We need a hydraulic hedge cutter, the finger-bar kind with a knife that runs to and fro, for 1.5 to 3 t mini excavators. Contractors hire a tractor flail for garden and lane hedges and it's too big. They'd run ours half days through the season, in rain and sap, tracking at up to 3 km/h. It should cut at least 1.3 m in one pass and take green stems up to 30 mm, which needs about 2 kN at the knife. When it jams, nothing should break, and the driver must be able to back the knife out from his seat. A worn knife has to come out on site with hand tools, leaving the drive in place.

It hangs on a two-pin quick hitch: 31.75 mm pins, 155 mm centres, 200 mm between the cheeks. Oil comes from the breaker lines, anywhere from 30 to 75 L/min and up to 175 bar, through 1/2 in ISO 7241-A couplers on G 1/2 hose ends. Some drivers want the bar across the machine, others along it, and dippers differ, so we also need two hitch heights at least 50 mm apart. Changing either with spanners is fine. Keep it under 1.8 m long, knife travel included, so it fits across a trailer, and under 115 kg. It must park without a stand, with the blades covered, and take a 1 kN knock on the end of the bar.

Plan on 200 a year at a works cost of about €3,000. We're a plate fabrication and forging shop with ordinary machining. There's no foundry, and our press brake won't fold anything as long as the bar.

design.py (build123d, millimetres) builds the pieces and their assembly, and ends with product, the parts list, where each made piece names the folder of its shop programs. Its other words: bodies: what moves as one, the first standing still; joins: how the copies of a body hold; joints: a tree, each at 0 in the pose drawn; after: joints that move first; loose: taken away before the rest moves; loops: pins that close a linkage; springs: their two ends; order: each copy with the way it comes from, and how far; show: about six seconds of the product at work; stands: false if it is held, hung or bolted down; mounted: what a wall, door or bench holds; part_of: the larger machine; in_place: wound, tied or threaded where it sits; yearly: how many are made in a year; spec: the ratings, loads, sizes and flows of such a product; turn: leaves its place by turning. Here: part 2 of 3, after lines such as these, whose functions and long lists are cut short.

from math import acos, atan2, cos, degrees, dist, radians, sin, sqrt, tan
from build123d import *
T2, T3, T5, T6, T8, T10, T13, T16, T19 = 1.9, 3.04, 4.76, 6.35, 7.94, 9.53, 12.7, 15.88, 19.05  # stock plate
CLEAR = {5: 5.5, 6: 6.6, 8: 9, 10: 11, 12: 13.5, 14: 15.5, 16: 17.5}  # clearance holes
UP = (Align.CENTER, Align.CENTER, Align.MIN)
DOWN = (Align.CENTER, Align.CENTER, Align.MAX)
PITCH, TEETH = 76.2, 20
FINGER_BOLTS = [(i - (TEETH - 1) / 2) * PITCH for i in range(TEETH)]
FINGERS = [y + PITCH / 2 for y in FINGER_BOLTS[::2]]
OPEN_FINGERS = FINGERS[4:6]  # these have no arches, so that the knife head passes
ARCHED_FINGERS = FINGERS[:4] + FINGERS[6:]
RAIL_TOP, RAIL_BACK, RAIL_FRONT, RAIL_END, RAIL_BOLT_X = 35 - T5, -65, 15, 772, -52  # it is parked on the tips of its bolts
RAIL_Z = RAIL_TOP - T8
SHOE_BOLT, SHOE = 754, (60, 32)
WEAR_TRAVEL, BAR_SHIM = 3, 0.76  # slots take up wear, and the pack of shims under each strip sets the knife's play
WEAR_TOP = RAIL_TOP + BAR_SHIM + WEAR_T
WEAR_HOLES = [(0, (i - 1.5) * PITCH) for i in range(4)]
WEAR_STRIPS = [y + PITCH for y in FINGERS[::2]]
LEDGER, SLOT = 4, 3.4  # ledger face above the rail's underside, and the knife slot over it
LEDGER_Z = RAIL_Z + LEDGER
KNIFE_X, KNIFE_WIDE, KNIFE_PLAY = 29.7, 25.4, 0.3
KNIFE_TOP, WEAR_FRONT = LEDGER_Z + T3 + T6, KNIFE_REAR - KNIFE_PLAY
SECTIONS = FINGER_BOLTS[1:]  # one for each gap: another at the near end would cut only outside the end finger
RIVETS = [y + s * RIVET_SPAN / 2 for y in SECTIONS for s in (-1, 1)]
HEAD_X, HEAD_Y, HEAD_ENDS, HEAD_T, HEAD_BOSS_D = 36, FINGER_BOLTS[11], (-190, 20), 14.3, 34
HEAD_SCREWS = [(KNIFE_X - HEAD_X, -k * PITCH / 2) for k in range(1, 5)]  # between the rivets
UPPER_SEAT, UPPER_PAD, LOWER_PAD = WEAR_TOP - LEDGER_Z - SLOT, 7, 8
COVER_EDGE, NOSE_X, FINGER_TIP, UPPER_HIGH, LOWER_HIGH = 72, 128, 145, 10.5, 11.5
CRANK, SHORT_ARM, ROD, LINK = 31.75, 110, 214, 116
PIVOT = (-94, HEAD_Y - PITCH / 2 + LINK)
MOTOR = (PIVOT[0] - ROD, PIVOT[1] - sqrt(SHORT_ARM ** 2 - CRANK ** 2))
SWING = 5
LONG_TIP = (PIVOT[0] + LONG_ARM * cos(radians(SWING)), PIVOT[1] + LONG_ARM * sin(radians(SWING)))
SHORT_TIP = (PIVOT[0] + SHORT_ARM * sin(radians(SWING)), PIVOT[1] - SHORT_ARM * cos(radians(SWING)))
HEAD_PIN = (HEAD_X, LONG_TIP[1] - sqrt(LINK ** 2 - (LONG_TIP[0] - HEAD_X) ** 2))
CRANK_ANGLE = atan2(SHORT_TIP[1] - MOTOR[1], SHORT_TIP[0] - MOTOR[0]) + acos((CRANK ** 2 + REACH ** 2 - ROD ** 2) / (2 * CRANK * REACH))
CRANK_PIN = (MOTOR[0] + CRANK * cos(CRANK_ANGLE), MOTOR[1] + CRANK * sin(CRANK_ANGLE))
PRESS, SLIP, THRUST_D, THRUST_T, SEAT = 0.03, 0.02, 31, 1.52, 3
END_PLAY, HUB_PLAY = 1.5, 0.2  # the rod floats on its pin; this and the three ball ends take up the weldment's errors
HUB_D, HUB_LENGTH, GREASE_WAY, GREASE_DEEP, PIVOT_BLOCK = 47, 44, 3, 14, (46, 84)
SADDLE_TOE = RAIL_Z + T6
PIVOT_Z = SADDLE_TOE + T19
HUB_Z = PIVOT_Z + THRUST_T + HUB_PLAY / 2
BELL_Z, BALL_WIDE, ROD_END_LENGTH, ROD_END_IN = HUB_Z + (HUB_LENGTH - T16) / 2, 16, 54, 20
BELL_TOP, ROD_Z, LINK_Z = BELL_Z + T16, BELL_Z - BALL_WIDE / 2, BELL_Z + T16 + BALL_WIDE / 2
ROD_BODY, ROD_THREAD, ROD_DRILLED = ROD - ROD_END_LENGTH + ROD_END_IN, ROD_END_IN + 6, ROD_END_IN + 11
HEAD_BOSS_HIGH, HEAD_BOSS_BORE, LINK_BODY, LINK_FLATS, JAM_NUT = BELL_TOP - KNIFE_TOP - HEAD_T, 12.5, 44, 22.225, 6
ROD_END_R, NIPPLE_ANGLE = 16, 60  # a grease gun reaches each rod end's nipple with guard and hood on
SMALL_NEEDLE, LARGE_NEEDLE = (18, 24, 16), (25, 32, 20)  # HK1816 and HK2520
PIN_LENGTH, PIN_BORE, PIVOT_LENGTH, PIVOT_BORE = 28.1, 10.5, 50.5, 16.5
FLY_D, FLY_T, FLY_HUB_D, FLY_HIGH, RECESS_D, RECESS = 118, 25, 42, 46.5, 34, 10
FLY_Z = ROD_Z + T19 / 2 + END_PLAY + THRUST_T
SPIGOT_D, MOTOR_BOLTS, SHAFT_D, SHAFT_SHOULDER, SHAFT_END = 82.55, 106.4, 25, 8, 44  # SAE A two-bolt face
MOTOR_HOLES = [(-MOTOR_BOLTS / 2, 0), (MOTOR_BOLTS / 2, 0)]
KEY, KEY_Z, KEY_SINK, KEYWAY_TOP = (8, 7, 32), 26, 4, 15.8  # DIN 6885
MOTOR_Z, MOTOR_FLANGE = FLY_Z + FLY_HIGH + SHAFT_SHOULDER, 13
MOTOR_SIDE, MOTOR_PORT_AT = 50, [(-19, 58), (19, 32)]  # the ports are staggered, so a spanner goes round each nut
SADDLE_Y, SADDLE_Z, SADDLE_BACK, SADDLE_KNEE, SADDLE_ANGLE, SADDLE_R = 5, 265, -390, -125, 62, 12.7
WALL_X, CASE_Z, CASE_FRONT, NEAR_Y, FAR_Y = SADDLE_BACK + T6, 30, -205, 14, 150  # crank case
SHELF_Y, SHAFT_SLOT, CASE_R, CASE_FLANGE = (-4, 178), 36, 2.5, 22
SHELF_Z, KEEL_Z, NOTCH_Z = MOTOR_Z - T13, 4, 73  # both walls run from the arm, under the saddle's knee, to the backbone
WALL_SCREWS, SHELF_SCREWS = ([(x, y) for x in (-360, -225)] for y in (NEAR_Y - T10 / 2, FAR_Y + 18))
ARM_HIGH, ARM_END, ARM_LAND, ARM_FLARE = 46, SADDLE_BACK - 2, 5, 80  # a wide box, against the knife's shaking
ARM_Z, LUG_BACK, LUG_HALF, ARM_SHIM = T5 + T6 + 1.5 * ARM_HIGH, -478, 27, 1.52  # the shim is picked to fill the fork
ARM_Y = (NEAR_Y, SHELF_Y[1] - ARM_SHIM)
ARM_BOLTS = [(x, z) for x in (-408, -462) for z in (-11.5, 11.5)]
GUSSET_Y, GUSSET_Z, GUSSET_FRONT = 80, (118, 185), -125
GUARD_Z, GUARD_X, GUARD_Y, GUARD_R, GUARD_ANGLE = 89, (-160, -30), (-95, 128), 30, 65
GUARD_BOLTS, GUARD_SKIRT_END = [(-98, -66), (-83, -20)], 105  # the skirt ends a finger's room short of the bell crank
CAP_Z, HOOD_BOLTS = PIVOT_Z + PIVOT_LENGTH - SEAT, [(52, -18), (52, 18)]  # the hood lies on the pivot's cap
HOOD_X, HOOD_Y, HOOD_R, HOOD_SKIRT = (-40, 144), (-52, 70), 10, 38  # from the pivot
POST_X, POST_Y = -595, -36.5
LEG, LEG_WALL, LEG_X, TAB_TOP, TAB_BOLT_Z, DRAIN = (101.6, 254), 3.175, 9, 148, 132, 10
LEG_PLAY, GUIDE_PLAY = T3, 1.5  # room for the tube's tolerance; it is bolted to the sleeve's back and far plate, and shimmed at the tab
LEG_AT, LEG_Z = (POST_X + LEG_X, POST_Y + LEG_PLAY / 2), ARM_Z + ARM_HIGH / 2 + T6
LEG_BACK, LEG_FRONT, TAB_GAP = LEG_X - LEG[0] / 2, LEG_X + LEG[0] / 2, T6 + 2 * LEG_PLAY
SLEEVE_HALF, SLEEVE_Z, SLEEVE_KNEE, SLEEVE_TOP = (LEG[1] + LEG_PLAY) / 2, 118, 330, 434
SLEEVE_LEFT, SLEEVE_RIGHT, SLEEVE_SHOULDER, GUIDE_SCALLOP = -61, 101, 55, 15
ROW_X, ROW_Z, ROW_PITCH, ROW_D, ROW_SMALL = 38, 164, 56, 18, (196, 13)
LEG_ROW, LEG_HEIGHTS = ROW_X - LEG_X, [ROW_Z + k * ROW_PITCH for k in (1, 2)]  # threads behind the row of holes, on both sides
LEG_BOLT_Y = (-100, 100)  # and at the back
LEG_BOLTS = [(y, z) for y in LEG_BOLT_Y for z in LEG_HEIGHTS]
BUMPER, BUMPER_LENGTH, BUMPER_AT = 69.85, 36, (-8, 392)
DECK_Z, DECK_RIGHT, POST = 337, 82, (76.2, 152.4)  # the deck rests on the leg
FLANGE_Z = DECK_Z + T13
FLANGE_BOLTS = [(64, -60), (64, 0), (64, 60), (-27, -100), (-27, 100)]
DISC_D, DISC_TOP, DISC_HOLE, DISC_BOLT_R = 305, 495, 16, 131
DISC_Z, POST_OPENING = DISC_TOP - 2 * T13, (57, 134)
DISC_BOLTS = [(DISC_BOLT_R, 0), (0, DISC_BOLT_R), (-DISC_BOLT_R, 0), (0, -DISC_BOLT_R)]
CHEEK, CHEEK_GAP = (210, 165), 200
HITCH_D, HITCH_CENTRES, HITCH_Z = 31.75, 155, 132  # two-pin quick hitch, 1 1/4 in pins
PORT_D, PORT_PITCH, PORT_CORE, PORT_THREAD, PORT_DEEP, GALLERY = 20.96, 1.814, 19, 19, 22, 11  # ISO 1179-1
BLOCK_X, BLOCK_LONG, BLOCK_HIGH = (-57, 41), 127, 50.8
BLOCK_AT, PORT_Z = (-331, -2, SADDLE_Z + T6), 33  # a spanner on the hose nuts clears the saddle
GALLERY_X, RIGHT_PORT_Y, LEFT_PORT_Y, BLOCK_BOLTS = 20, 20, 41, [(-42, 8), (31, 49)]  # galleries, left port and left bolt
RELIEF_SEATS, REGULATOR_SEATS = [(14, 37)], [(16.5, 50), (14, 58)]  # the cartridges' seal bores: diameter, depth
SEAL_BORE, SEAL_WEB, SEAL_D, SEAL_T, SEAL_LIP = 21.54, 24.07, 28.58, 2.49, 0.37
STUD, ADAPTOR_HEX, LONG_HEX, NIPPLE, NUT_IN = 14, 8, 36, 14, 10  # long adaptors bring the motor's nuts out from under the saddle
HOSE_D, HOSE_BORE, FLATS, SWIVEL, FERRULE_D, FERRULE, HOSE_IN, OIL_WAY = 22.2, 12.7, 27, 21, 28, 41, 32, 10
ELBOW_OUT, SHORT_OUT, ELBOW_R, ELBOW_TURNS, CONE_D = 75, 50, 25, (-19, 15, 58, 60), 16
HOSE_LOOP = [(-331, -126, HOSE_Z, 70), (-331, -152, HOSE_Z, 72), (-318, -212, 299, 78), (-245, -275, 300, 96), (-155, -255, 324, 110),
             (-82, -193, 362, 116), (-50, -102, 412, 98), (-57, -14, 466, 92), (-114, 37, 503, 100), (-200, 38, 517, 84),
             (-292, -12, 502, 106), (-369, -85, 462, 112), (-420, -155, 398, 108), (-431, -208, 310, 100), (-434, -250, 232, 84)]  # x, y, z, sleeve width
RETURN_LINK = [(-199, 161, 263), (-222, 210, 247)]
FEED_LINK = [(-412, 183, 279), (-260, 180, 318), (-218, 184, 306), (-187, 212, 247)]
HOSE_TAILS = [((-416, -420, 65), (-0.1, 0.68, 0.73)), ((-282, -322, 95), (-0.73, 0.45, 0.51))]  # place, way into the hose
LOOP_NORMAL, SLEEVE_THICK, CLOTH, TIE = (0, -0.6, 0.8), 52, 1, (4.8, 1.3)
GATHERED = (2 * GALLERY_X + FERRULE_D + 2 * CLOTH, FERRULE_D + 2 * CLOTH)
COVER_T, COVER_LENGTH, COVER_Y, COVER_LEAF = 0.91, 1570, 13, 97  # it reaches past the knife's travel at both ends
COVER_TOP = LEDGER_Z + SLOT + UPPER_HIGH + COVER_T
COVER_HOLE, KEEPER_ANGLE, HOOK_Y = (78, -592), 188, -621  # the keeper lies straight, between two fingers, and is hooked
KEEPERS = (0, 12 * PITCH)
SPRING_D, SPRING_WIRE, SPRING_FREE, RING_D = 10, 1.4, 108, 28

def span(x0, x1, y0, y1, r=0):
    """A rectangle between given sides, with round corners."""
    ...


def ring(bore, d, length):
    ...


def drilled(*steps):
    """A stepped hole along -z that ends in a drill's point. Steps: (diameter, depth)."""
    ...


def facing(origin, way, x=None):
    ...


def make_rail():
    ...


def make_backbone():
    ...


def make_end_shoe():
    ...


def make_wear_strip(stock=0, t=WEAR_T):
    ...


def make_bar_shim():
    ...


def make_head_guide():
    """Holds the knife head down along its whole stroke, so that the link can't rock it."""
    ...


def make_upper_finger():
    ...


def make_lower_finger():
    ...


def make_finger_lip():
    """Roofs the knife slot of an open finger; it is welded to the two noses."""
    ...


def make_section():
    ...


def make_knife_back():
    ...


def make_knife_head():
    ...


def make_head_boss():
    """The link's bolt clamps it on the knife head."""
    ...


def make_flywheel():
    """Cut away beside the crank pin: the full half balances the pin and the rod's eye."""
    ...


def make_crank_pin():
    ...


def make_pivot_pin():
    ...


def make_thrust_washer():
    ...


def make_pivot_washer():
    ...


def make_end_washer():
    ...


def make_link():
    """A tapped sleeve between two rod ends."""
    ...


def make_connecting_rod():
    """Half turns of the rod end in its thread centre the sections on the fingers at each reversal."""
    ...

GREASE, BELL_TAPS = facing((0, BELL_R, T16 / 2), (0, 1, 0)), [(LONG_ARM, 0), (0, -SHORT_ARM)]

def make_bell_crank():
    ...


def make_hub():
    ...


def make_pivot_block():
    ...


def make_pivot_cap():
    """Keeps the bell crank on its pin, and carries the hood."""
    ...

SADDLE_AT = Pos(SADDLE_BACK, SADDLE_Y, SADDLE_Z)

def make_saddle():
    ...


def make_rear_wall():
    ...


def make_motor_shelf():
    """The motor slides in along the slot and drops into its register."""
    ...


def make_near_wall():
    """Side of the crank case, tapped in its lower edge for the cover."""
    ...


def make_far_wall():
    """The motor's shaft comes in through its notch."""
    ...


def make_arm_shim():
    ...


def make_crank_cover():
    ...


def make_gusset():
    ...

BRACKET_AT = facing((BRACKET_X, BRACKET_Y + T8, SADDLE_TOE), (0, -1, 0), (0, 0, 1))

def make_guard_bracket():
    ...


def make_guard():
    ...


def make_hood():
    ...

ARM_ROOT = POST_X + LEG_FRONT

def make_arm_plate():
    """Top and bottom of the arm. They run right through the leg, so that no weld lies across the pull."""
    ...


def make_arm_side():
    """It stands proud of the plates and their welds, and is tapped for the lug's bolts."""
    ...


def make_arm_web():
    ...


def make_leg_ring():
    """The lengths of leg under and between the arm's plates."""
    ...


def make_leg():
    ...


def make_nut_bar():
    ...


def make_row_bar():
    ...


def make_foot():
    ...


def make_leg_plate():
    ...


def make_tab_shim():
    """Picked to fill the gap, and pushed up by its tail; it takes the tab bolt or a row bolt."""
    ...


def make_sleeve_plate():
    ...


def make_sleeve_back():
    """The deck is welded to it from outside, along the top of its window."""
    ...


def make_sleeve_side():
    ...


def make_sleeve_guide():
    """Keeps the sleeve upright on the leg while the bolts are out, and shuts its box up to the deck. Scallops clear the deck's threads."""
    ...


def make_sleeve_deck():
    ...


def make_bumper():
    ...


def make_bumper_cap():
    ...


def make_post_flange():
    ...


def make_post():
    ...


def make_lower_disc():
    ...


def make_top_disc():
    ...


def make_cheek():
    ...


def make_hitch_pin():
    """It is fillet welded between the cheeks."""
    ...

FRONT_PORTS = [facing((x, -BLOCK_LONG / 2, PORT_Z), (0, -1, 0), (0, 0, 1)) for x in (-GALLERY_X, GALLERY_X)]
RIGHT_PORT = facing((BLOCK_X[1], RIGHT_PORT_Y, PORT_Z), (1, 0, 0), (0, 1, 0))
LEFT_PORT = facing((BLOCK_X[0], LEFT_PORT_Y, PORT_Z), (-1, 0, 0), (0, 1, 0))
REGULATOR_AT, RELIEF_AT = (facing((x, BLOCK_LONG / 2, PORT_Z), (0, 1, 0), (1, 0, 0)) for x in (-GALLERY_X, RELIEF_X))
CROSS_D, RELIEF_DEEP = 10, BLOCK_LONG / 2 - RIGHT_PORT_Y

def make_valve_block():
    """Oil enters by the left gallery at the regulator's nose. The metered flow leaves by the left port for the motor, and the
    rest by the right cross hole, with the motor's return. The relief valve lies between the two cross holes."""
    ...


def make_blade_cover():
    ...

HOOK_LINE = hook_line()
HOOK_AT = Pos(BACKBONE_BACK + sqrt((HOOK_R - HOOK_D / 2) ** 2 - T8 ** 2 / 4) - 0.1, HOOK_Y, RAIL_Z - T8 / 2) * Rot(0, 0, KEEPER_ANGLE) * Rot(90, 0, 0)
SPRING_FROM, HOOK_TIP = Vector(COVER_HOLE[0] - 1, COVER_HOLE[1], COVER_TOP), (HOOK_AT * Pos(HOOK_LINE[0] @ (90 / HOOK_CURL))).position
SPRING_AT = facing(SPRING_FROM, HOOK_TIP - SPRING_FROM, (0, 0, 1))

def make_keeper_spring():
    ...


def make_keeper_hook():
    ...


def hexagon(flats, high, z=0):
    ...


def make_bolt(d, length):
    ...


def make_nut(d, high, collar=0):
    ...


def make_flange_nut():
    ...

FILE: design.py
def make_rivet(grip):
    with BuildPart() as rivet:
        with BuildSketch(Plane.XZ):
            with BuildLine():
                Polyline((5.25, 0), (3, 0), (3, -grip), (5.25, -grip))
                RadiusArc((5.25, -grip), (0, -grip - 3.6), 5.6)
                Line((0, -grip - 3.6), (0, 3.6))
                RadiusArc((0, 3.6), (5.25, 0), 5.6)
            make_face()
        revolve(axis=Axis.Z)
    return rivet.part

def make_needle_cup(bore, d, length):
    with BuildPart() as cup:
        add(ring(bore + 0.8, d, length))
        with Locations((0, 0, 1)):
            Cylinder(d / 2 - 1, length - 2, align=UP, mode=Mode.SUBTRACT)
    return cup.part


def make_needles(bore, d, length):
    return ring(bore, d - 2.04, length - 2.2)


def make_rod_end():
    with BuildPart() as body:
        Cylinder(ROD_END_R, 12, rotation=(90, 0, 0))
        Cylinder(6, ROD_END_LENGTH, align=DOWN)
        add(Rot(0, NIPPLE_ANGLE, 0) * Pos(0, 0, ROD_END_R - 1) * make_grease_nipple())
        Sphere(11.15, mode=Mode.SUBTRACT)
    return body.part


def make_rod_end_ball():
    with BuildPart() as ball:
        Sphere(11.12)
        Box(24, BALL_WIDE, 24, mode=Mode.INTERSECT)
        Cylinder(6, BALL_WIDE, rotation=(90, 0, 0), mode=Mode.SUBTRACT)
    return ball.part


def make_grease_nipple():
    with BuildPart() as nipple:
        Cylinder(3, 5.5, align=DOWN)
        add(hexagon(7, 3))
        with BuildSketch(Plane.XZ):
            Polygon((0, 3), (2.45, 3), (2.45, 5.8), (3.25, 6.8), (3.25, 7.9), (1.6, 10.5), (0, 10.5), align=None)
        revolve(axis=Axis.Z)
    return nipple.part


MOTOR_PORTS = [facing((x, MOTOR_SIDE, z), (0, 1, 0), (0, 0, 1)) for x, z in MOTOR_PORT_AT]
KEY_AT = facing((SHAFT_D / 2 - KEY_SINK, 0, -KEY_Z), (1, 0, 0), (0, 0, 1))


def make_motor():
    with BuildPart() as motor:
        with BuildSketch():
            Circle(46)
            SlotCenterToCenter(MOTOR_BOLTS, 28)
        extrude(amount=MOTOR_FLANGE)
        Cylinder(SPIGOT_D / 2, 2.8, align=DOWN)
        with BuildSketch():
            RectangleRounded(76, 84, 22)
        extrude(amount=108)
        Cylinder(38, 132, align=UP)
        with BuildSketch(Plane.XZ):
            add(span(-36, 36, MOTOR_FLANGE + 2, 76))
        extrude(amount=-MOTOR_SIDE)
        with Locations(*MOTOR_PORTS):
            add(drilled((PORT_D, PORT_THREAD), (GALLERY, 40)), mode=Mode.SUBTRACT)
        with BuildSketch(Plane.XZ.offset(-10)):
            SlotArc(Edge.make_line(*MOTOR_PORT_AT), GALLERY + 1)
        extrude(amount=-GALLERY, mode=Mode.SUBTRACT)  # the gear set's chambers
        with Locations(*MOTOR_HOLES):
            Hole(CLEAR[12] / 2)
        Cylinder(15.03, 40, mode=Mode.SUBTRACT)
    return motor.part


def make_key():
    with BuildPart() as key:
        with BuildSketch():
            SlotOverall(KEY[2], KEY[0])
        extrude(amount=KEY[1])
    return key.part


def make_motor_shaft():
    with BuildPart() as shaft:
        Cylinder(15, 19.9, align=UP)
        Cylinder(15, SHAFT_SHOULDER, align=DOWN)
        Cylinder(SHAFT_D / 2, SHAFT_END, align=DOWN)
        add(KEY_AT * make_key(), mode=Mode.SUBTRACT)
        with Locations(facing((0, 0, -SHAFT_END), (0, 0, -1))):
            add(drilled((8, 18)), mode=Mode.SUBTRACT)
    return shaft.part


def make_seal_lip():  # drawn unsqueezed
    r, w = SEAL_BORE / 2, SEAL_WEB / 2 - 0.01
    side = [(r, 0.3 * SEAL_T), (r + (w - r) / 4, -SEAL_LIP), (r + (w - r) / 2, -SEAL_LIP), (w, 0)]
    with BuildPart() as lip:
        with BuildSketch(Plane.XZ):
            Polygon(*side, *[(x, SEAL_T - z) for x, z in side[::-1]], align=None)
        revolve(axis=Axis.Z)
    return lip.part


def sealing_cone():
    """The 60 degree cone on which a hose end seals, below z = 0."""
    with BuildPart(mode=Mode.PRIVATE) as cone:
        Cone(OIL_WAY / 2, CONE_D / 2, (CONE_D - OIL_WAY) / 2 / tan(radians(30)), align=DOWN)
    return cone.part


def make_adaptor(body=ADAPTOR_HEX):
    with BuildPart() as adaptor:
        Cylinder(PORT_D / 2, STUD, align=DOWN)
        Cylinder(FLATS / 2, 1, align=UP)
        add(hexagon(FLATS, body))
        Cylinder(PORT_D / 2, body + NIPPLE, align=UP)
        add(Pos(0, 0, body + NIPPLE) * sealing_cone(), mode=Mode.SUBTRACT)
        Hole(OIL_WAY / 2)
    return adaptor.part


def make_restrictor():  # its loose orifice plate is left out
    """In the motor's return port. Oil that leaves the motor lifts the plate; oil that comes backward seats it, and is metered."""
    return make_adaptor(LONG_HEX)


def make_cartridge(seats):
    with BuildPart() as valve:
        Cylinder(SEAL_D / 2, 3, align=UP)
        add(hexagon(22, 9, 3))
        Cylinder(PORT_D / 2, STUD, align=DOWN)
        for d, depth in seats:
            Cylinder(d / 2, depth + SEAL_T - 1, align=DOWN)
    return valve.part


def make_flow_regulator():  # its spool is left out, and its bypass is drawn shut
    with BuildPart() as valve:
        add(make_cartridge(REGULATOR_SEATS))
        with Locations((0, 0, LEFT_PORT_Y - BLOCK_LONG / 2 - SEAL_T)):
            Cylinder(CROSS_D / 2, PORT_D, rotation=(0, 90, 0), mode=Mode.SUBTRACT)
            Cylinder(CROSS_D / 2 - 0.1, BLOCK_LONG / 2, align=DOWN, mode=Mode.SUBTRACT)
    return valve.part


def hose_fitting(ferrule_at, tube):
    """A swivel nut, its tube, and the ferrule that is crimped on the hose."""
    with BuildPart() as end:
        add(hexagon(FLATS, SWIVEL))
        Cylinder(PORT_D / 2, NUT_IN + 1, align=UP, mode=Mode.SUBTRACT)
        add(Pos(0, 0, NUT_IN) * sealing_cone())
        with BuildSketch(Plane.XY.offset(NUT_IN)):
            Circle(CONE_D / 2)
        sweep(path=tube)
        with Locations(ferrule_at):
            Cylinder(11, 5, align=UP)
            with Locations((0, 0, 5)):
                Cylinder(FERRULE_D / 2, FERRULE - 5, align=UP)
            with Locations((0, 0, FERRULE - HOSE_IN)):
                add(ring(HOSE_BORE, HOSE_D, HOSE_IN), mode=Mode.SUBTRACT)
        with BuildSketch(Plane.XY.offset(NUT_IN)):
            Circle(OIL_WAY / 2)
        sweep(path=tube, mode=Mode.SUBTRACT)
        Cylinder(OIL_WAY / 2, NUT_IN, align=UP, mode=Mode.SUBTRACT)
    return end.part


STRAIGHT = Pos(0, 0, SWIVEL)
ELBOW, SHORT_ELBOW = (facing((ELBOW_R + 4, 0, out), (1, 0, 0)) for out in (ELBOW_OUT, SHORT_OUT))


def make_hose_end():
    return hose_fitting(STRAIGHT, Line((0, 0, NUT_IN), (0, 0, SWIVEL + FERRULE)))


def make_hose_elbow(ferrule_at):
    corner, end = (0, 0, ferrule_at.position.Z), (ferrule_at * Pos(0, 0, FERRULE)).position
    return hose_fitting(ferrule_at, FilletPolyline((0, 0, NUT_IN), corner, end, radius=ELBOW_R))


def make_coupler(*profile):
    """ISO 7241-A, 1/2 in, with its stud along -z. Profile: (radius, z) beyond the hexagon."""
    with BuildPart() as coupler:
        Cylinder(PORT_D / 2, NIPPLE, align=DOWN)
        add(Pos(0, 0, -NIPPLE) * Rot(180, 0, 0) * sealing_cone(), mode=Mode.SUBTRACT)
        add(hexagon(FLATS + 3, 14))
        with BuildSketch(Plane.XZ):
            Polygon((0, 14), *profile, (0, profile[-1][1]), align=None)
        revolve(axis=Axis.Z)
        Hole(OIL_WAY / 2)  # its poppet is left out
    return coupler.part


def make_coupler_plug():
    return make_coupler((14, 14), (14, 30), (10, 38), (10, 45), (11.85, 47), (11.85, 51), (10.25, 53), (10.25, 68), (9.5, 69))


def make_coupler_socket():
    return make_coupler((13, 14), (13, 28), (15, 30), (15, 52), (19, 53), (19, 62), (18, 63), (19, 64), (19, 75), (17, 77), (10.3, 77), (10.3, 50))


def make_hose(start, through, end):
    """From inside one ferrule, through some points, into the other."""
    a, b, c, d = [(at * Pos(0, 0, z)).position for at, z in ((start, FERRULE - HOSE_IN), (start, FERRULE + 3), (end, FERRULE + 3), (end, FERRULE - HOSE_IN))]
    with BuildPart() as hose:
        with BuildLine() as path:
            Line(a, b)
            Spline(b, *through, c, tangents=((b - a).normalized(), (d - c).normalized()), tangent_scalars=(1, 1))
            Line(c, d)
        with BuildSketch(Plane(a, z_dir=b - a)):
            Circle(HOSE_D / 2)
            Circle(HOSE_BORE / 2, mode=Mode.SUBTRACT)
        sweep(path=path.line)
    return hose.part

def loop_planes():
    """Planes across the coil of the supply hoses; x points to the inside of the coil."""
    points = [Vector(row[:3]) for row in HOSE_LOOP]
    ways = [Vector(0, -1, 0)] * 2 + [b - a for a, b in zip(points[1:], points[3:] + points[-1:])]
    return [Plane(p, z_dir=w, x_dir=Vector(LOOP_NORMAL).cross(w)) for p, w in zip(points, ways)]


def make_hose_sleeve():
    """A flattened woven tube, gathered on the two ferrules at the block."""
    thick = [GATHERED[1], GATHERED[1] + 3] + [SLEEVE_THICK] * len(HOSE_LOOP)
    outer, inner = ([(plane * SlotOverall(row[3] - less, t - less)).wire() for plane, row, t in zip(loop_planes(), HOSE_LOOP, thick)]
                    for less in (0, 2 * CLOTH))
    hems = [Face(outer[i], [inner[i]]) for i in (0, -1)]
    return Solid(Shell([*Shell.make_loft(outer).faces(), *Shell.make_loft(inner).faces(), *hems]))


def make_cable_tie():
    wide, t = TIE
    with BuildPart() as tie:
        with BuildSketch():
            SlotOverall(GATHERED[0] + 2 * t, GATHERED[1] + 2 * t)
            with Locations((0, GATHERED[1] / 2 + 3)):
                Rectangle(7, 6)
            SlotOverall(*GATHERED, mode=Mode.SUBTRACT)
        extrude(amount=wide)
    return tie.part


if __name__ == "__main__":
    def heading(a, b):
        return Rot(0, 0, degrees(atan2(b[1] - a[1], b[0] - a[0])))

    FLIP, FRONT, SIDE = Rot(180, 0, 0), Rot(90, 0, 0), Plane.YZ.location

    knife = Pos(KNIFE_X, HEAD_PIN[1] - HEAD_Y, LEDGER_Z)
    crank = Pos(*MOTOR, MOTOR_Z) * heading(MOTOR, CRANK_PIN)
    rod = Pos(*CRANK_PIN, ROD_Z) * heading(CRANK_PIN, SHORT_TIP)
    link = Pos(*HEAD_PIN, LINK_Z) * heading(HEAD_PIN, LONG_TIP)
    rod_ends = [at * facing((x, 0, 0), (way, 0, 0), (0, side, 0)) for at, x, way, side in ((rod, ROD, 1, -1), (link, LINK, 1, 1), (link, 0, -1, -1))]
    jam_nuts = [at * Pos(0, 0, z) for at, z in zip(rod_ends, (ROD_BODY - ROD, *[(LINK_BODY - LINK) / 2] * 2))]
    bell = Pos(*PIVOT, BELL_Z) * Rot(0, 0, SWING)
    pivot, cap, head, pin = Pos(*PIVOT, PIVOT_Z), Pos(*PIVOT, CAP_Z), Pos(*HEAD_PIN, KNIFE_TOP), Pos(*CRANK_PIN, FLY_Z) * FLIP
    small_cup = pin * Pos(0, 0, THRUST_T + END_PLAY + (T19 - SMALL_NEEDLE[2]) / 2)
    large_cups = [Pos(*PIVOT, HUB_Z + z) for z in (0.3, HUB_LENGTH - LARGE_NEEDLE[2] - 0.3)]
    post, leg, block, motor = Pos(POST_X, POST_Y), Pos(*LEG_AT), Pos(*BLOCK_AT), Pos(*MOTOR, MOTOR_Z)
    bumper = post * FRONT * Pos(*BUMPER_AT, SLEEVE_HALF + T6)
    tab, bar_z = leg * FRONT * Pos(LEG_ROW, TAB_BOLT_Z, LEG[1] / 2), sum(LEG_HEIGHTS) / 2
    row_bolts = [post * facing((ROW_X, SLEEVE_HALF + T6, z), (0, 1, 0)) for z in LEG_HEIGHTS]
    arm_bolts = [facing((x, y, ARM_Z + z), (0, way, 0), (1, 0, 0)) for y, way in ((NEAR_Y - T10, -1), (SHELF_Y[1] + T8, 1)) for x, z in ARM_BOLTS]
    guard_bolts = [Pos(*at, GUARD_Z + T3) for at in GUARD_BOLTS] + [cap * Pos(*at, T13 + T3) for at in HOOD_BOLTS]
    weld_nuts = [block * Pos(*at, -T6) for at in BLOCK_BOLTS] + [Pos(*at, GUARD_Z - T8) for at in GUARD_BOLTS]
    ports = [block * at for at in (*FRONT_PORTS, RIGHT_PORT, LEFT_PORT)] + [motor * at for at in MOTOR_PORTS]
    seals = [*ports, block * RELIEF_AT, block * REGULATOR_AT]
    nuts = [at * Pos(0, 0, SEAL_T + body + NIPPLE - NUT_IN) for at, body in zip(ports, [ADAPTOR_HEX] * 4 + [LONG_HEX] * 2)]
    elbows = [nut * Rot(0, 0, angle) for nut, angle in zip(nuts[2:], ELBOW_TURNS)]
    tails = [facing(at, way) for at, way in HOSE_TAILS]
    coil = [[plane.origin + plane.x_dir * side for plane in loop_planes()[2:]] for side in (-14, 14)]

    section, rivet = make_section(), make_rivet(T3 + T6)
    lower, upper, flange_nut, finger_bolt, rail_bolt = make_lower_finger(), make_upper_finger(), make_flange_nut(), make_bolt(10, 40), make_bolt(10, 30)
    rail_bolts = [(RAIL_BOLT_X, y, RAIL_Z - T8) for y in FINGERS] + [(0, y, RAIL_Z - T8) for y in (-SHOE_BOLT, SHOE_BOLT)]

    assembly = Compound(children=[
        Pos(0, 0, RAIL_Z - T8) * make_backbone(),  # Backbone-1
        SADDLE_AT * make_saddle(),  # Saddle-1
        Pos(SADDLE_BACK, 0, CASE_Z) * SIDE * make_rear_wall(),  # Rear wall-1
        Pos(*MOTOR, SHELF_Z) * make_motor_shelf(),  # Motor shelf-1
        Pos(0, NEAR_Y, 0) * FRONT * make_near_wall(),  # Near wall-1
        Pos(0, SHELF_Y[1] + T8, 0) * FRONT * make_far_wall(),  # Far wall-1
        Pos(0, GUSSET_Y + T8, 0) * FRONT * make_gusset(),  # Gusset-1
        BRACKET_AT * make_guard_bracket(),  # Guard bracket-1
        *[at * FLIP * make_nut(8, 6.8) for at in weld_nuts],  # Weld nut
        Pos(*PIVOT, SADDLE_TOE) * make_pivot_block(),  # Pivot block-1
        Pos(0, 0, RAIL_Z) * make_rail(),  # Rail-1
        *[Pos(0, y, RAIL_Z - T8) * make_end_shoe() for y in (-SHOE_BOLT, SHOE_BOLT)],  # End shoe
        *[Pos(x, y, RAIL_TOP) * rail_bolt for x, y, _ in rail_bolts],  # Rail bolt
        *[Pos(*at) * FLIP * flange_nut for at in rail_bolts],  # Rail nut
        *[Pos(0, y, RAIL_TOP) * make_bar_shim() for y in WEAR_STRIPS],  # Bar shim
        *[Pos(0, y, RAIL_TOP + BAR_SHIM) * make_wear_strip() for y in WEAR_STRIPS],  # Wear strip
        Pos(0, 0, WEAR_TOP) * make_head_guide(),  # Head guide-1
        *[Pos(0, y, LEDGER_Z) * FLIP * lower for y in ARCHED_FINGERS + OPEN_FINGERS],  # Lower finger
        *[Pos(0, y, LEDGER_Z + SLOT) * upper for y in ARCHED_FINGERS],  # Upper finger
        *[Pos(0, y, LEDGER_Z + SLOT) * make_finger_lip() for y in OPEN_FINGERS],  # Finger lip
        *[Pos(0, y + s * PITCH / 2, WEAR_TOP + UPPER_PAD) * finger_bolt for y in ARCHED_FINGERS for s in (-1, 1)],  # Finger bolt
        Pos(*WEAR_HOLES[0], WEAR_TOP) * make_bolt(10, 35),  # Short finger bolt-1
        *[Pos(*at, WEAR_TOP + T13) * make_bolt(10, 45) for at in WEAR_HOLES[1:]],  # Guide bolt
        *[Pos(0, y, RAIL_Z - LOWER_PAD) * FLIP * flange_nut for y in FINGER_BOLTS],  # Finger nut
        knife * Pos(0, 0, T3) * make_knife_back(),  # Knife back-1
        *[knife * Pos(0, y) * section for y in SECTIONS],  # Section
        *[knife * Pos(0, y, T3 + T6) * rivet for y in RIVETS],  # Rivet
        head * make_knife_head(),  # Knife head-1
        *[head * Pos(*at, HEAD_T) * make_bolt(6, 20) for at in HEAD_SCREWS],  # Head screw
        head * Pos(0, 0, HEAD_T) * make_head_boss(),  # Head boss-1
        Pos(*HEAD_PIN, BELL_TOP + BALL_WIDE) * make_bolt(12, 55),  # Head bolt-1
        motor * make_motor(),  # Motor-1
        crank * make_motor_shaft(),  # Motor shaft-1
        crank * KEY_AT * make_key(),  # Key-1
        *[motor * Pos(*at, -T13) * FLIP * make_bolt(12, 45) for at in MOTOR_HOLES],  # Motor bolt
        *[motor * Pos(*at, MOTOR_FLANGE) * make_nut(12, 10.8, 3.6) for at in MOTOR_HOLES],  # Motor nut
        crank * Pos(0, 0, FLY_Z - MOTOR_Z) * make_flywheel(),  # Flywheel-1
        Pos(*MOTOR, FLY_Z + RECESS) * FLIP * make_end_washer(),  # End washer-1
        Pos(*MOTOR, FLY_Z + RECESS - T5) * FLIP * make_bolt(8, 20),  # End bolt-1
        rod * Pos(0, 0, -T19 / 2) * make_connecting_rod(),  # Connecting rod-1
        jam_nuts[1] * Pos(0, 0, -LINK_BODY) * make_link(),  # Link-1
        *[at * make_nut(12, JAM_NUT) for at in jam_nuts],  # Jam nut
        *[at * make_rod_end() for at in rod_ends],  # Rod end
        *[at * make_rod_end_ball() for at in rod_ends],  # Rod end ball
        *[at * make_bolt(12, 30) for at in (Pos(*SHORT_TIP, BELL_Z - BALL_WIDE) * FLIP, Pos(*LONG_TIP, BELL_TOP + BALL_WIDE))],  # Rod end bolt
        bell * make_bell_crank(),  # Bell crank-1
        bell * Pos(0, 0, HUB_Z - BELL_Z) * make_hub(),  # Hub-1
        bell * GREASE * make_grease_nipple(),  # Grease nipple-1
        *[at * make_needle_cup(*LARGE_NEEDLE) for at in large_cups],  # Pivot bearing
        *[at * Pos(0, 0, 1.1) * make_needles(*LARGE_NEEDLE) for at in large_cups],  # Pivot needles
        *[Pos(*PIVOT, z) * make_pivot_washer() for z in (PIVOT_Z, CAP_Z - THRUST_T)],  # Pivot washer
        pivot * Pos(0, 0, -SEAT) * make_pivot_pin(),  # Pivot pin-1
        cap * make_pivot_cap(),  # Pivot cap-1
        cap * Pos(0, 0, T13) * make_bolt(16, 80),  # Pivot bolt-1
        small_cup * make_needle_cup(*SMALL_NEEDLE),  # Eye bearing-1
        small_cup * Pos(0, 0, 1.1) * make_needles(*SMALL_NEEDLE),  # Eye needles-1
        *[pin * Pos(0, 0, z) * make_thrust_washer() for z in (0, PIN_LENGTH - SEAT - THRUST_T)],  # Thrust washer
        pin * Pos(0, 0, -SEAT) * make_crank_pin(),  # Crank pin-1
        pin * Pos(0, 0, PIN_LENGTH - SEAT) * ring(10.5, 30, 2.5),  # Pin cap-1
        pin * Pos(0, 0, PIN_LENGTH - SEAT + 2.5) * make_bolt(10, 45),  # Pin bolt-1
        Pos(0, NEAR_Y - T13, CASE_Z - T2) * Rot(0, 0, 90) * make_crank_cover(),  # Crank cover-1
        *[Pos(*at, z - T2) * FLIP * make_bolt(5, 12) for row, z in ((WALL_SCREWS, CASE_Z), (SHELF_SCREWS, SHELF_Z)) for at in row],  # Cover screw
        Pos(GUARD_X[0], 0, GUARD_Z) * make_guard(),  # Guard-1
        cap * Pos(HOOD_X[0], 0, T13) * make_hood(),  # Hood-1
        *[at * make_bolt(8, 20) for at in guard_bolts],  # Guard bolt
        *[Pos(0, 0, z) * make_arm_plate() for z in (T5 + ARM_HIGH, LEG_Z - T6)],  # Arm plate
        *[Pos(0, y, ARM_Z) * FRONT * make_arm_side() for y in (ARM_Y[0] + T13, ARM_Y[1])],  # Arm side
        Pos(ARM_ROOT, 0, ARM_Z) * SIDE * make_arm_web(),  # Arm web-1
        Pos(0, SHELF_Y[1], ARM_Z) * FRONT * make_arm_shim(),  # Arm shim-1
        *[at * ring(10.5, 20, 2) for at in arm_bolts],  # Arm washer
        *[at * Pos(0, 0, 2) * make_bolt(10, 25) for at in arm_bolts],  # Arm bolt
        leg * make_foot(),  # Foot-1
        *[leg * Pos(0, 0, z) * make_leg_ring() for z in (T5, ARM_Z - ARM_HIGH / 2)],  # Leg ring
        leg * Pos(0, 0, LEG_Z) * make_leg(),  # Leg-1
        leg * FRONT * Pos(0, T5, LEG[1] / 2 + TAB_GAP) * make_leg_plate(),  # Leg plate-1
        *[leg * SIDE * Pos(y, bar_z, LEG_WALL - LEG[0] / 2) * make_nut_bar() for y in LEG_BOLT_Y],  # Nut bar
        *[leg * FRONT * Pos(LEG_ROW, bar_z, y) * make_row_bar() for y in (LEG[1] / 2 - LEG_WALL - T16, LEG_WALL - LEG[1] / 2)],  # Row bar
        leg * facing((LEG_ROW, LEG_WALL - LEG[1] / 2, TAB_BOLT_Z), (0, 1, 0), (0, 0, 1)) * make_nut(10, 8.4),  # Tab nut-1
        *[post * FRONT * Pos(0, 0, y) * make_sleeve_plate() for y in (SLEEVE_HALF, -SLEEVE_HALF - T6)],  # Sleeve plate
        post * SIDE * Pos(0, 0, LEG_BACK - T5) * make_sleeve_back(),  # Sleeve back-1
        post * SIDE * Pos(0, 0, LEG_FRONT + GUIDE_PLAY) * make_sleeve_guide(),  # Sleeve guide-1
        post * SIDE * Pos(0, 0, SLEEVE_RIGHT - 9 - T3) * make_sleeve_side(),  # Sleeve side-1
        post * Pos(0, 0, DECK_Z) * make_sleeve_deck(),  # Sleeve deck-1
        bumper * make_bumper(),  # Bumper-1
        bumper * Pos(0, 0, BUMPER_LENGTH) * make_bumper_cap(),  # Bumper cap-1
        *[leg * facing((-LEG[0] / 2 - T5, y, z), (-1, 0, 0)) * make_bolt(12, 25) for y, z in LEG_BOLTS],  # Leg bolt
        *[at * ring(17, 30, 3) for at in row_bolts],  # Row washer
        *[at * Pos(0, 0, 3) * make_bolt(16, 30) for at in row_bolts],  # Row bolt
        *[tab * Pos(0, 0, z) * make_tab_shim() for z in (0, LEG_PLAY + T6)],  # Tab shim
        tab * Pos(0, 0, TAB_GAP + T6) * ring(10.5, 20, 2),  # Tab washer-1
        tab * Pos(0, 0, TAB_GAP + T6 + 2) * make_bolt(10, 35),  # Tab bolt-1
        post * Pos(0, 0, FLANGE_Z) * make_post_flange(),  # Post flange-1
        post * Pos(0, 0, FLANGE_Z + T8) * make_post(),  # Post-1

        post * Pos(0, 0, DISC_Z) * make_lower_disc(),  # Lower disc-1
        *[post * Pos(*at, FLANGE_Z + T8) * make_bolt(10, 20) for at in FLANGE_BOLTS],  # Flange bolt
        post * Pos(0, 0, DISC_TOP - T13) * make_top_disc(),  # Top disc-1
        *[post * SIDE * Pos(0, DISC_TOP, x) * make_cheek() for x in (-CHEEK_GAP / 2 - T10, CHEEK_GAP / 2)],  # Cheek
        *[post * SIDE * Pos(s * HITCH_CENTRES / 2, DISC_TOP + HITCH_Z) * make_hitch_pin() for s in (-1, 1)],  # Hitch pin
        *[post * Pos(*at, DISC_Z) * FLIP * ring(15, 28, 2.5) for at in DISC_BOLTS],  # Disc washer
        *[post * Pos(*at, DISC_TOP) * make_bolt(14, 50) for at in DISC_BOLTS],  # Disc bolt
        *[post * Pos(*at, DISC_Z - 2.5) * FLIP * make_nut(14, 12.8, 4.2) for at in DISC_BOLTS],  # Disc nut
        block * make_valve_block(),  # Valve block-1

        *[block * Pos(*at, BLOCK_HIGH) * make_bolt(8, 65) for at in BLOCK_BOLTS],  # Block bolt
        *[at * ring(SEAL_WEB, SEAL_D, SEAL_T) for at in seals],  # Seal ring
        *[at * make_seal_lip() for at in seals],  # Seal lip
        *[at * Pos(0, 0, SEAL_T) * make_adaptor() for at in ports[:4]],  # Adaptor
        ports[4] * Pos(0, 0, SEAL_T) * make_restrictor(),  # Restrictor-1
        ports[5] * Pos(0, 0, SEAL_T) * make_adaptor(LONG_HEX),  # Long adaptor-1
        block * RELIEF_AT * Pos(0, 0, SEAL_T) * make_cartridge(RELIEF_SEATS),  # Relief valve-1
        block * REGULATOR_AT * Pos(0, 0, SEAL_T) * make_flow_regulator(),  # Flow regulator-1
        *[at * make_hose_end() for at in (*nuts[:2], *tails)],  # Hose end
        elbows[0] * make_hose_elbow(ELBOW),  # Hose elbow-1
        *[at * make_hose_elbow(SHORT_ELBOW) for at in elbows[1:]],  # Short elbow
        make_hose(nuts[0] * STRAIGHT, coil[0], tails[0] * STRAIGHT),  # Feed hose-1
        make_hose(nuts[1] * STRAIGHT, coil[1], tails[1] * STRAIGHT),  # Return hose-1
        make_hose(elbows[0] * ELBOW, RETURN_LINK, elbows[2] * SHORT_ELBOW),  # Return link hose-1
        make_hose(elbows[1] * SHORT_ELBOW, FEED_LINK, elbows[3] * SHORT_ELBOW),  # Feed link hose-1
        tails[0] * FLIP * Pos(0, 0, NIPPLE - NUT_IN) * make_coupler_plug(),  # Coupler plug-1
        tails[1] * FLIP * Pos(0, 0, NIPPLE - NUT_IN) * make_coupler_socket(),  # Coupler socket-1
        make_hose_sleeve(),  # Hose sleeve-1
        loop_planes()[0].location * make_cable_tie(),  # Cable tie-1
        Pos(COVER_EDGE, COVER_Y, COVER_TOP - COVER_T) * make_blade_cover(),  # Blade cover-1
        *[Pos(0, y) * SPRING_AT * make_keeper_spring() for y in KEEPERS],  # Keeper spring
        *[Pos(0, y) * HOOK_AT * make_keeper_hook() for y in KEEPERS],  # Keeper hook
        *[Pos(0, y) * HOOK_AT * Pos(HOOK_LINE[-1].arc_center) * FRONT * Pos(RING_D / 2, 0, -1.5) * ring(23.6, RING_D, 3) for y in KEEPERS],  # Pull ring
    ])

S235, S355, CASE_STEEL = "mild steel S235", "structural steel S355", "case-hardening steel 16MnCr5"
BLACK, YELLOW, RED_OXIDE = "#24282c paint", "#dcae38 paint", "#6b4232 paint"
ORBITAL = "orbital hydraulic motor 50 cm3, 140 bar, 100 Nm, SAE A flange, 25 mm keyed shaft in needle bearings, G 1/2 ports"
LOCKED = "class 10.9, with an adhesive locking patch"
SEAL = "bonded seal G 1/2, 21.54 x 28.58 x 2.49, nitrile, 400 bar"
ROD_END = "rod end M12, male, right-hand, bore 12, steel on bronze, with grease nipple, 17 kN"  # ISO 12240-4 series K; the load reverses at each stroke
HK1816, HK2520 = "drawn cup needle bearing HK1816, 18 x 24 x 16, sealed", "drawn cup needle bearing HK2520, 25 x 32 x 20, open"


def made(material, finish, *names, **more):
    return {name: {"folder": name.lower().replace(" ", "_"), "material": material, "finish": finish, **more} for name in names}


def bought(what, *threads, material="steel", finish="zinc steel", **more):
    return {"bought": what, "material": material, "finish": finish, **({"threads": list(threads)} if threads else {}), **more}


def thread(male, z0, z1, d=PORT_D, pitch=PORT_PITCH, at=Location()):
    return {"male": male, "d": d, "pitch": pitch, "from": list((at * Pos(0, 0, z0)).position), "to": list((at * Pos(0, 0, z1)).position)}


def copies(name, *numbers):
    """One number: the first so many copies. Several: just those."""
    return [f"{name}-{n}" for n in (range(1, numbers[0] + 1) if len(numbers) == 1 else numbers)]


def joined(how, first, *others):
    return [[first, other, how] for other in others]


def put(way, travel, *names):
    return {"put": list(names), "from": way, "travel": travel}


def sealed(way, n, name):
    return put(way, 25, f"Seal ring-{n}", f"Seal lip-{n}"), put(way, 70, name)


def welded_finger(n, top):
    return {"group": f"finger {n}", "steps": [{"put": [f"Lower finger-{n}"]}, put(Z, 20, top)]}, put(X, 170, f"@finger {n}")


X, Y, Z, LEFT, NEAR, BELOW = [1, 0, 0], [0, 1, 0], [0, 0, 1], [-1, 0, 0], [0, -1, 0], [0, 0, -1]
PULLED, LIFTED, COVER_OFF = 14, 70, 280
KEEPER_WAY, KEEPER_NAMES = [cos(radians(KEEPER_ANGLE)), sin(radians(KEEPER_ANGLE)), 0], ("near keeper", "far keeper")
UNHOOKING = [{f"{name}.{move}": value for name in KEEPER_NAMES} for move, value in (("slide", PULLED), ("turn", LIFTED))]
UNHOOKED = {**UNHOOKING[0], **UNHOOKING[1]}
FINGER_TOPS = copies("Upper finger", 8) + copies("Finger lip", 2)
LINK_WAY = Vector(LONG_TIP) - Vector(HEAD_PIN)
MOUTHS = [list(Vector(at) - Vector(way) * 45) for at, way in HOSE_TAILS]
HOSES = ["Feed hose-1", "Return hose-1", "Return link hose-1", "Feed link hose-1"]

product = {
    "name": "Hydraulic fingerbar hedge cutter",
    "yearly": 200,
    "part_of": "mini excavator",
    "stands": False,  # it is lifted and worked by the hitch pins; parked, it stands on its foot and its bar
    "mounted": copies("Hitch pin", 2),
    "pieces": {
        **made(S355, BLACK, "Backbone", "Rail", "End shoe", "Head boss", "Bell crank", "Hub", "Pivot block", "Pivot cap", "Link", "Connecting rod",
               "Rear wall", "Motor shelf", "Near wall", "Far wall", "Arm plate", "Arm side", "Arm web", "Leg", "Leg ring", "Nut bar", "Row bar"),
        **made(S235, BLACK, "Saddle", "Gusset", "Guard bracket", "Guard", "Hood", "Crank cover", "Foot", "Leg plate"),
        **made(S355, YELLOW, "Sleeve plate", "Sleeve back", "Sleeve side", "Sleeve guide", "Sleeve deck", "Bumper", "Bumper cap", "Post flange",
               "Post", "Cheek"),
        **made(S355, RED_OXIDE, "Lower disc", "Top disc"),
        **made(S355, "bright steel", "Hitch pin"),
        **made(CASE_STEEL, "blackened steel", "Lower finger", "Upper finger", "Finger lip"),
        **made(CASE_STEEL, "bright steel", "Crank pin", "Pivot pin"),
        **made("steel C45", "blackened steel", "Section", "Flywheel"),
        **made("alloy steel 42CrMo4", BLACK, "Knife back", "Knife head"),
        **made("wear steel 450 HB", "blackened steel", "Wear strip", "Head guide", "End washer"),
        **made("phosphor bronze", "bronze", "Thrust washer", "Pivot washer"),
        **made("aluminium 6061-T6", "aluminium", "Valve block"),
        **made("galvanised steel DX51D", "zinc steel", "Blade cover", "Arm shim", "Bar shim", "Tab shim"),
        **made("stainless steel 304", "stainless steel", "Keeper spring", "Keeper hook"),
        **{name: {"bought": size, "finish": "blackened steel"} for name, size in {
            "Rail bolt": "ISO4017 M10x30", "Finger bolt": "ISO4017 M10x40", "Short finger bolt": "ISO4017 M10x35", "Rivet": "RIVET 6x9.39",
            "Guide bolt": "ISO4017 M10x45", "Pin bolt": f"ISO4017 M10x45 {LOCKED}", "Guard bolt": f"ISO4017 M8x20 {LOCKED}",
            "Head screw": f"ISO4017 M6x20 {LOCKED}", "Head bolt": f"ISO4017 M12x55 {LOCKED}", "Rod end bolt": f"ISO4017 M12x30 {LOCKED}"}.items()},
        **{name: {"bought": size} for name, size in {
            "Jam nut": "ISO4035 M12", "Arm washer": "ISO7089 M10", "Tab washer": "ISO7089 M10", "Row washer": "ISO7089 M16",
            "Motor bolt": "ISO4017 M12x45", "Motor nut": "ISO7040 M12",
            "Disc washer": "ISO7089 M14", "Disc bolt": "ISO4017 M14x50", "Disc nut": "ISO7040 M14"}.items()},
        "Weld nut": {"bought": "ISO4032 M8", "finish": BLACK}, "Tab nut": {"bought": "ISO4032 M10", "finish": BLACK},  # unplated, and painted after welding
        **{name: {"bought": f"ISO4017 {size} {LOCKED}"} for name, size in {
            "End bolt": "M8x20", "Arm bolt": "M10x25", "Pivot bolt": "M16x80", "Cover screw": "M5x12", "Leg bolt": "M12x25", "Row bolt": "M16x30",
            "Tab bolt": "M10x35", "Flange bolt": "M10x20", "Block bolt": "M8x65"}.items()},
        **{name: bought("serrated flange nut M10, class 8, zinc plated, DIN 6923", thread(False, 0, 10, 10, 1.5)) for name in ("Rail nut", "Finger nut")},
        "Pin cap": bought("large or penny washer ISO7093 M10, 30 x 2.5, 300 HV", finish="blackened steel"),
        "Motor": bought(ORBITAL, *[thread(False, 0, -PORT_THREAD, at=at) for at in MOTOR_PORTS], material="cast iron", finish=BLACK, grams=5400),
        "Motor shaft": bought(ORBITAL, thread(False, -SHAFT_END, 18 - SHAFT_END, 8, 1.25), finish="bright steel"),
        "Key": bought("parallel key DIN6885 A 8 x 7 x 32, steel C45", material="steel C45", finish="bright steel"),
        "Rod end": bought(ROD_END, thread(True, -ROD_END_LENGTH, -21, 12, 1.75), finish="blackened steel"),
        "Rod end ball": bought(ROD_END, material="bearing steel", finish="chrome"),
        **{name: bought(size, material="bearing steel", finish="bright steel") for name, size in {
            "Eye bearing": HK1816, "Eye needles": HK1816, "Pivot bearing": HK2520, "Pivot needles": HK2520}.items()},
        "Grease nipple": bought("straight cone-head grease nipple, M6 x 1", thread(True, -5.5, 0, 6, 1)),
        "Seal ring": bought(SEAL, material="zinc steel"),
        "Seal lip": bought(SEAL, material="rubber NBR", finish="black rubber"),
        **{name: bought(f"hydraulic adaptor G 1/2 male to male, {STUD + body + NIPPLE} long, 60 degree cone, 350 bar", thread(True, -STUD, 0),
                        thread(True, body, body + NIPPLE)) for name, body in (("Adaptor", ADAPTOR_HEX), ("Long adaptor", LONG_HEX))},
        # Run backward, the motor gets no more oil than forward; the rest goes over the relief valve
        "Restrictor": bought(f"one-way restrictor adaptor G 1/2 male to male, {STUD + LONG_HEX + NIPPLE} long, 60 degree cone, 350 bar, "
                             "free flow from the stud, 2.5 mm orifice toward it", thread(True, -STUD, 0), thread(True, LONG_HEX, LONG_HEX + NIPPLE)),
        "Relief valve": bought("bidirectional relief valve cartridge G 1/2, 60 L/min, set to 140 bar, with its nose seal", thread(True, -STUD, 0)),
        # It holds the crank to 700 rpm, whatever the excavator gives; oil passes it backward, to free a jam
        "Flow regulator": bought("three-way pressure-compensated flow regulator cartridge G 1/2, 75 L/min in, fixed at 35 L/min, with its seals",
                                 thread(True, -STUD, 0)),
        "Hose end": bought("crimp hose fitting DN12, straight, G 1/2 swivel nut", thread(False, 0, NUT_IN)),
        **{name: bought(f"crimp hose fitting DN12, 90 degrees, {out} drop, G 1/2 swivel nut", thread(False, 0, NUT_IN))
           for name, out in (("Hose elbow", ELBOW_OUT), ("Short elbow", SHORT_OUT))},
        **{name[:-2]: bought(f"hydraulic hose DN12, high-flex wire braid, nitrile lined, 275 bar, bend radius 60, cut to {length} mm", material="rubber NBR with wire braid",
                             finish="black rubber", flexible=True, grams=0.6 * length) for name, length in zip(HOSES, (1610, 1410, 260, 510))},
        "Coupler plug": bought("quick coupler plug ISO 7241-A 1/2 in, G 1/2 male, 250 bar", thread(True, -NIPPLE, 0)),
        "Coupler socket": bought("quick coupler socket ISO 7241-A 1/2 in, G 1/2 male, 250 bar", thread(True, -NIPPLE, 0)),
        "Hose sleeve": bought("woven hose burst sleeve, 150 flat x 1290", material="fabric", finish="black fabric", flexible=True, grams=180),
        "Cable tie": bought("black nylon cable tie, 4.8 wide, 300 long", material="PA6", finish="black plastic", flexible=True),
        "Pull ring": bought("split key ring 28, inside 23.6, wire 2.2 x 1.5, 7.5 kg", material="spring steel", finish="nickel"),
    },
    "bodies": {
        "frame": ["Saddle-1"],
        "crank": ["Motor shaft-1", "Key-1", "Flywheel-1", "End washer-1", "End bolt-1",
                  "Crank pin-1", "Eye needles-1", *copies("Thrust washer", 2), "Pin cap-1", "Pin bolt-1"],
        "rod": ["Connecting rod-1", "Jam nut-1", "Rod end-1", "Eye bearing-1"],
        "bell crank": ["Bell crank-1", "Hub-1", "Grease nipple-1", *copies("Pivot bearing", 2), *copies("Rod end ball", 2), *copies("Rod end bolt", 2)],
        "link": ["Link-1", *copies("Rod end", 2, 3), *copies("Jam nut", 2, 3)],
        "knife": ["Knife back-1", "Knife head-1", "Head boss-1", *copies("Section", len(SECTIONS)), *copies("Rivet", len(RIVETS)), *copies("Head screw", 4),
                  "Rod end ball-3", "Head bolt-1"],
        "cover": ["Blade cover-1", *copies("Keeper spring", 2)],
        **{name: [f"Keeper hook-{n}", f"Pull ring-{n}"] for n, name in enumerate(KEEPER_NAMES, 1)},
    },
    "joins": [
        # MIG welds; their beads are not drawn
        *joined("weld", "Saddle-1", "Backbone-1", "Rear wall-1", "Motor shelf-1", "Gusset-1", "Guard bracket-1", "Pivot block-1"),
        *[join for name in ("Near wall-1", "Far wall-1") for join in joined("weld", name, "Motor shelf-1", "Saddle-1", "Backbone-1")],
        *joined("weld", "Saddle-1", *copies("Weld nut", 1, 2)), *joined("weld", "Guard bracket-1", *copies("Weld nut", 3, 4)),
        *joined("weld", "Rear wall-1", "Motor shelf-1", "Near wall-1", "Far wall-1"),
        *joined("weld", "Foot-1", "Leg ring-1", "Leg plate-1"), *joined("weld", "Arm plate-1", "Leg ring-1", "Arm web-1"),
        *[join for name in copies("Arm plate", 2) for join in joined("weld", name, "Leg ring-2", *copies("Arm side", 2))],
        *joined("weld", "Arm web-1", *copies("Arm side", 2), "Arm plate-2"),
        *joined("weld", "Leg-1", "Arm plate-2", "Tab nut-1", *copies("Nut bar", 2), *copies("Row bar", 2)),
        *[join for n in (1, 2) for join in joined("weld", f"Sleeve plate-{n}", "Sleeve back-1", "Sleeve side-1", "Sleeve deck-1", "Sleeve guide-1")],
        *joined("weld", "Sleeve deck-1", "Sleeve back-1", "Sleeve guide-1"), *joined("weld", "Bumper-1", "Sleeve plate-1", "Bumper cap-1"),
        *joined("weld", "Post-1", "Post flange-1", "Lower disc-1"),
        *[join for name in copies("Cheek", 2) for join in joined("weld", name, "Top disc-1", *copies("Hitch pin", 2))],
        ["Bell crank-1", "Hub-1", "weld"],
        *[[f"Lower finger-{n}", top, "weld"] for n, top in enumerate(FINGER_TOPS, 1)],  # at both points, before hardening
        *joined("press", "Hub-1", *copies("Pivot bearing", 2)), ["Connecting rod-1", "Eye bearing-1", "press"],
        *joined("crimp", HOSES[0], *copies("Hose end", 1, 3)), *joined("crimp", HOSES[1], *copies("Hose end", 2, 4)),
        *joined("crimp", HOSES[2], "Hose elbow-1", "Short elbow-2"), *joined("crimp", HOSES[3], *copies("Short elbow", 1, 3)),
        ["Cable tie-1", "Hose sleeve-1", "tie"],  # it squeezes the sleeve on to both ferrules
        *[[f"Pull ring-{n}", f"Keeper hook-{n}", "linked"] for n in (1, 2)],
    ],
    "joints": [
        # The head turns by quarters on its four bolts. The sleeve goes up by one hole of its row: the tab bolt is then left out, and one
        # row bolt goes in from the near side, through a tab shim. Both are rebolted, and are no joints here
        {"name": "crank", "type": "hinge", "on": "frame", "moves": "crank", "at": [*MOTOR, MOTOR_Z], "axis": Z, "after": {**UNHOOKED, "cover": COVER_OFF}},
        {"name": "rod", "type": "hinge", "on": "crank", "moves": "rod", "at": [*CRANK_PIN, ROD_Z], "axis": Z},
        {"name": "bell crank", "type": "hinge", "on": "frame", "moves": "bell crank", "at": [*PIVOT, BELL_Z + T16 / 2], "axis": Z},
        {"name": "link", "type": "hinge", "on": "bell crank", "moves": "link", "at": [*LONG_TIP, LINK_Z], "axis": Z},
        {"name": "knife", "type": "slide", "on": "frame", "moves": "knife", "at": [KNIFE_X, 0, KNIFE_TOP], "axis": Y},
        # The cover is sprung on to the fingers, and is pulled off from one end
        {"name": "cover", "type": "slide", "on": "frame", "moves": "cover", "at": [COVER_EDGE, 0, COVER_TOP], "axis": X,
         "range": [0, COVER_OFF], "loose": True, "after": UNHOOKED},
        # Each hook is pulled back off the backbone by its ring and lifted; it stays on its spring, and only the hand guides it
        *[{"name": name, "type": "turn-slide", "on": "cover", "moves": name, "at": list(HOOK_TIP + (0, y, 0)), "axis": KEEPER_WAY,
           "about": [KEEPER_WAY[1], -KEEPER_WAY[0], 0], "range": {"slide": [0, PULLED], "turn": [0, LIFTED]}, "after": {f"{name}.slide": PULLED},
           "loose": True} for name, y in zip(KEEPER_NAMES, KEEPERS)],
    ],
    "springs": [{"copy": copy, "from": ["cover", list(SPRING_FROM + (0, y, 0))], "to": [name, list(HOOK_TIP + (0, y, 0))]}
                for copy, name, y in zip(copies("Keeper spring", 2), KEEPER_NAMES, KEEPERS)],
    "loops": [{"between": ["rod", "bell crank"], "type": "ball", "at": [*SHORT_TIP, ROD_Z], "axis": Z},
              {"between": ["link", "knife"], "type": "ball", "at": [*HEAD_PIN, LINK_Z], "axis": Z}],
    "order": [
        {"put": ["Backbone-1"]}, put(Z, 40, "Saddle-1"), put(BELOW, 20, *copies("Weld nut", 1, 2)), put(LEFT, 40, "Rear wall-1"), put(Y, 260, "Motor shelf-1"),
        put(Y, 80, "Far wall-1"), put(NEAR, 300, "Near wall-1"), put(X, 80, "Gusset-1"),
        put(Z, 40, "Guard bracket-1", "Pivot block-1"), put(BELOW, 20, *copies("Weld nut", 3, 4)),
        put(Z, 40, "Rail-1"), put(BELOW, 30, *copies("End shoe", 2)), put(Z, 45, *copies("Rail bolt", 12)), put(BELOW, 30, *copies("Rail nut", 12)),
        put(Z, 30, *copies("Bar shim", 5)), put(Z, 30, *copies("Wear strip", 5)),
        *[step for n, top in enumerate(FINGER_TOPS[:8], 1) for step in welded_finger(n, top)],
        put(Z, 55, *copies("Finger bolt", 16)), put(BELOW, 30, *copies("Finger nut", *range(1, 9), *range(13, 21))),
        {"group": "motor", "steps": [
            {"put": ["Motor-1", "Motor shaft-1"]}, put([cos(CRANK_ANGLE), sin(CRANK_ANGLE), 0], 20, "Key-1"),
            *sealed(Y, 5, "Restrictor-1"), *sealed(Y, 6, "Long adaptor-1")]},
        {"put": ["@motor"], "path": [[0, 0, 3.5], [0, 200, 0]]}, put(BELOW, 60, *copies("Motor bolt", 2)), put(Z, 30, *copies("Motor nut", 2)),
        put(BELOW, 100, "Flywheel-1"), put(BELOW, 60, "End washer-1"), put(BELOW, 60, "End bolt-1"),
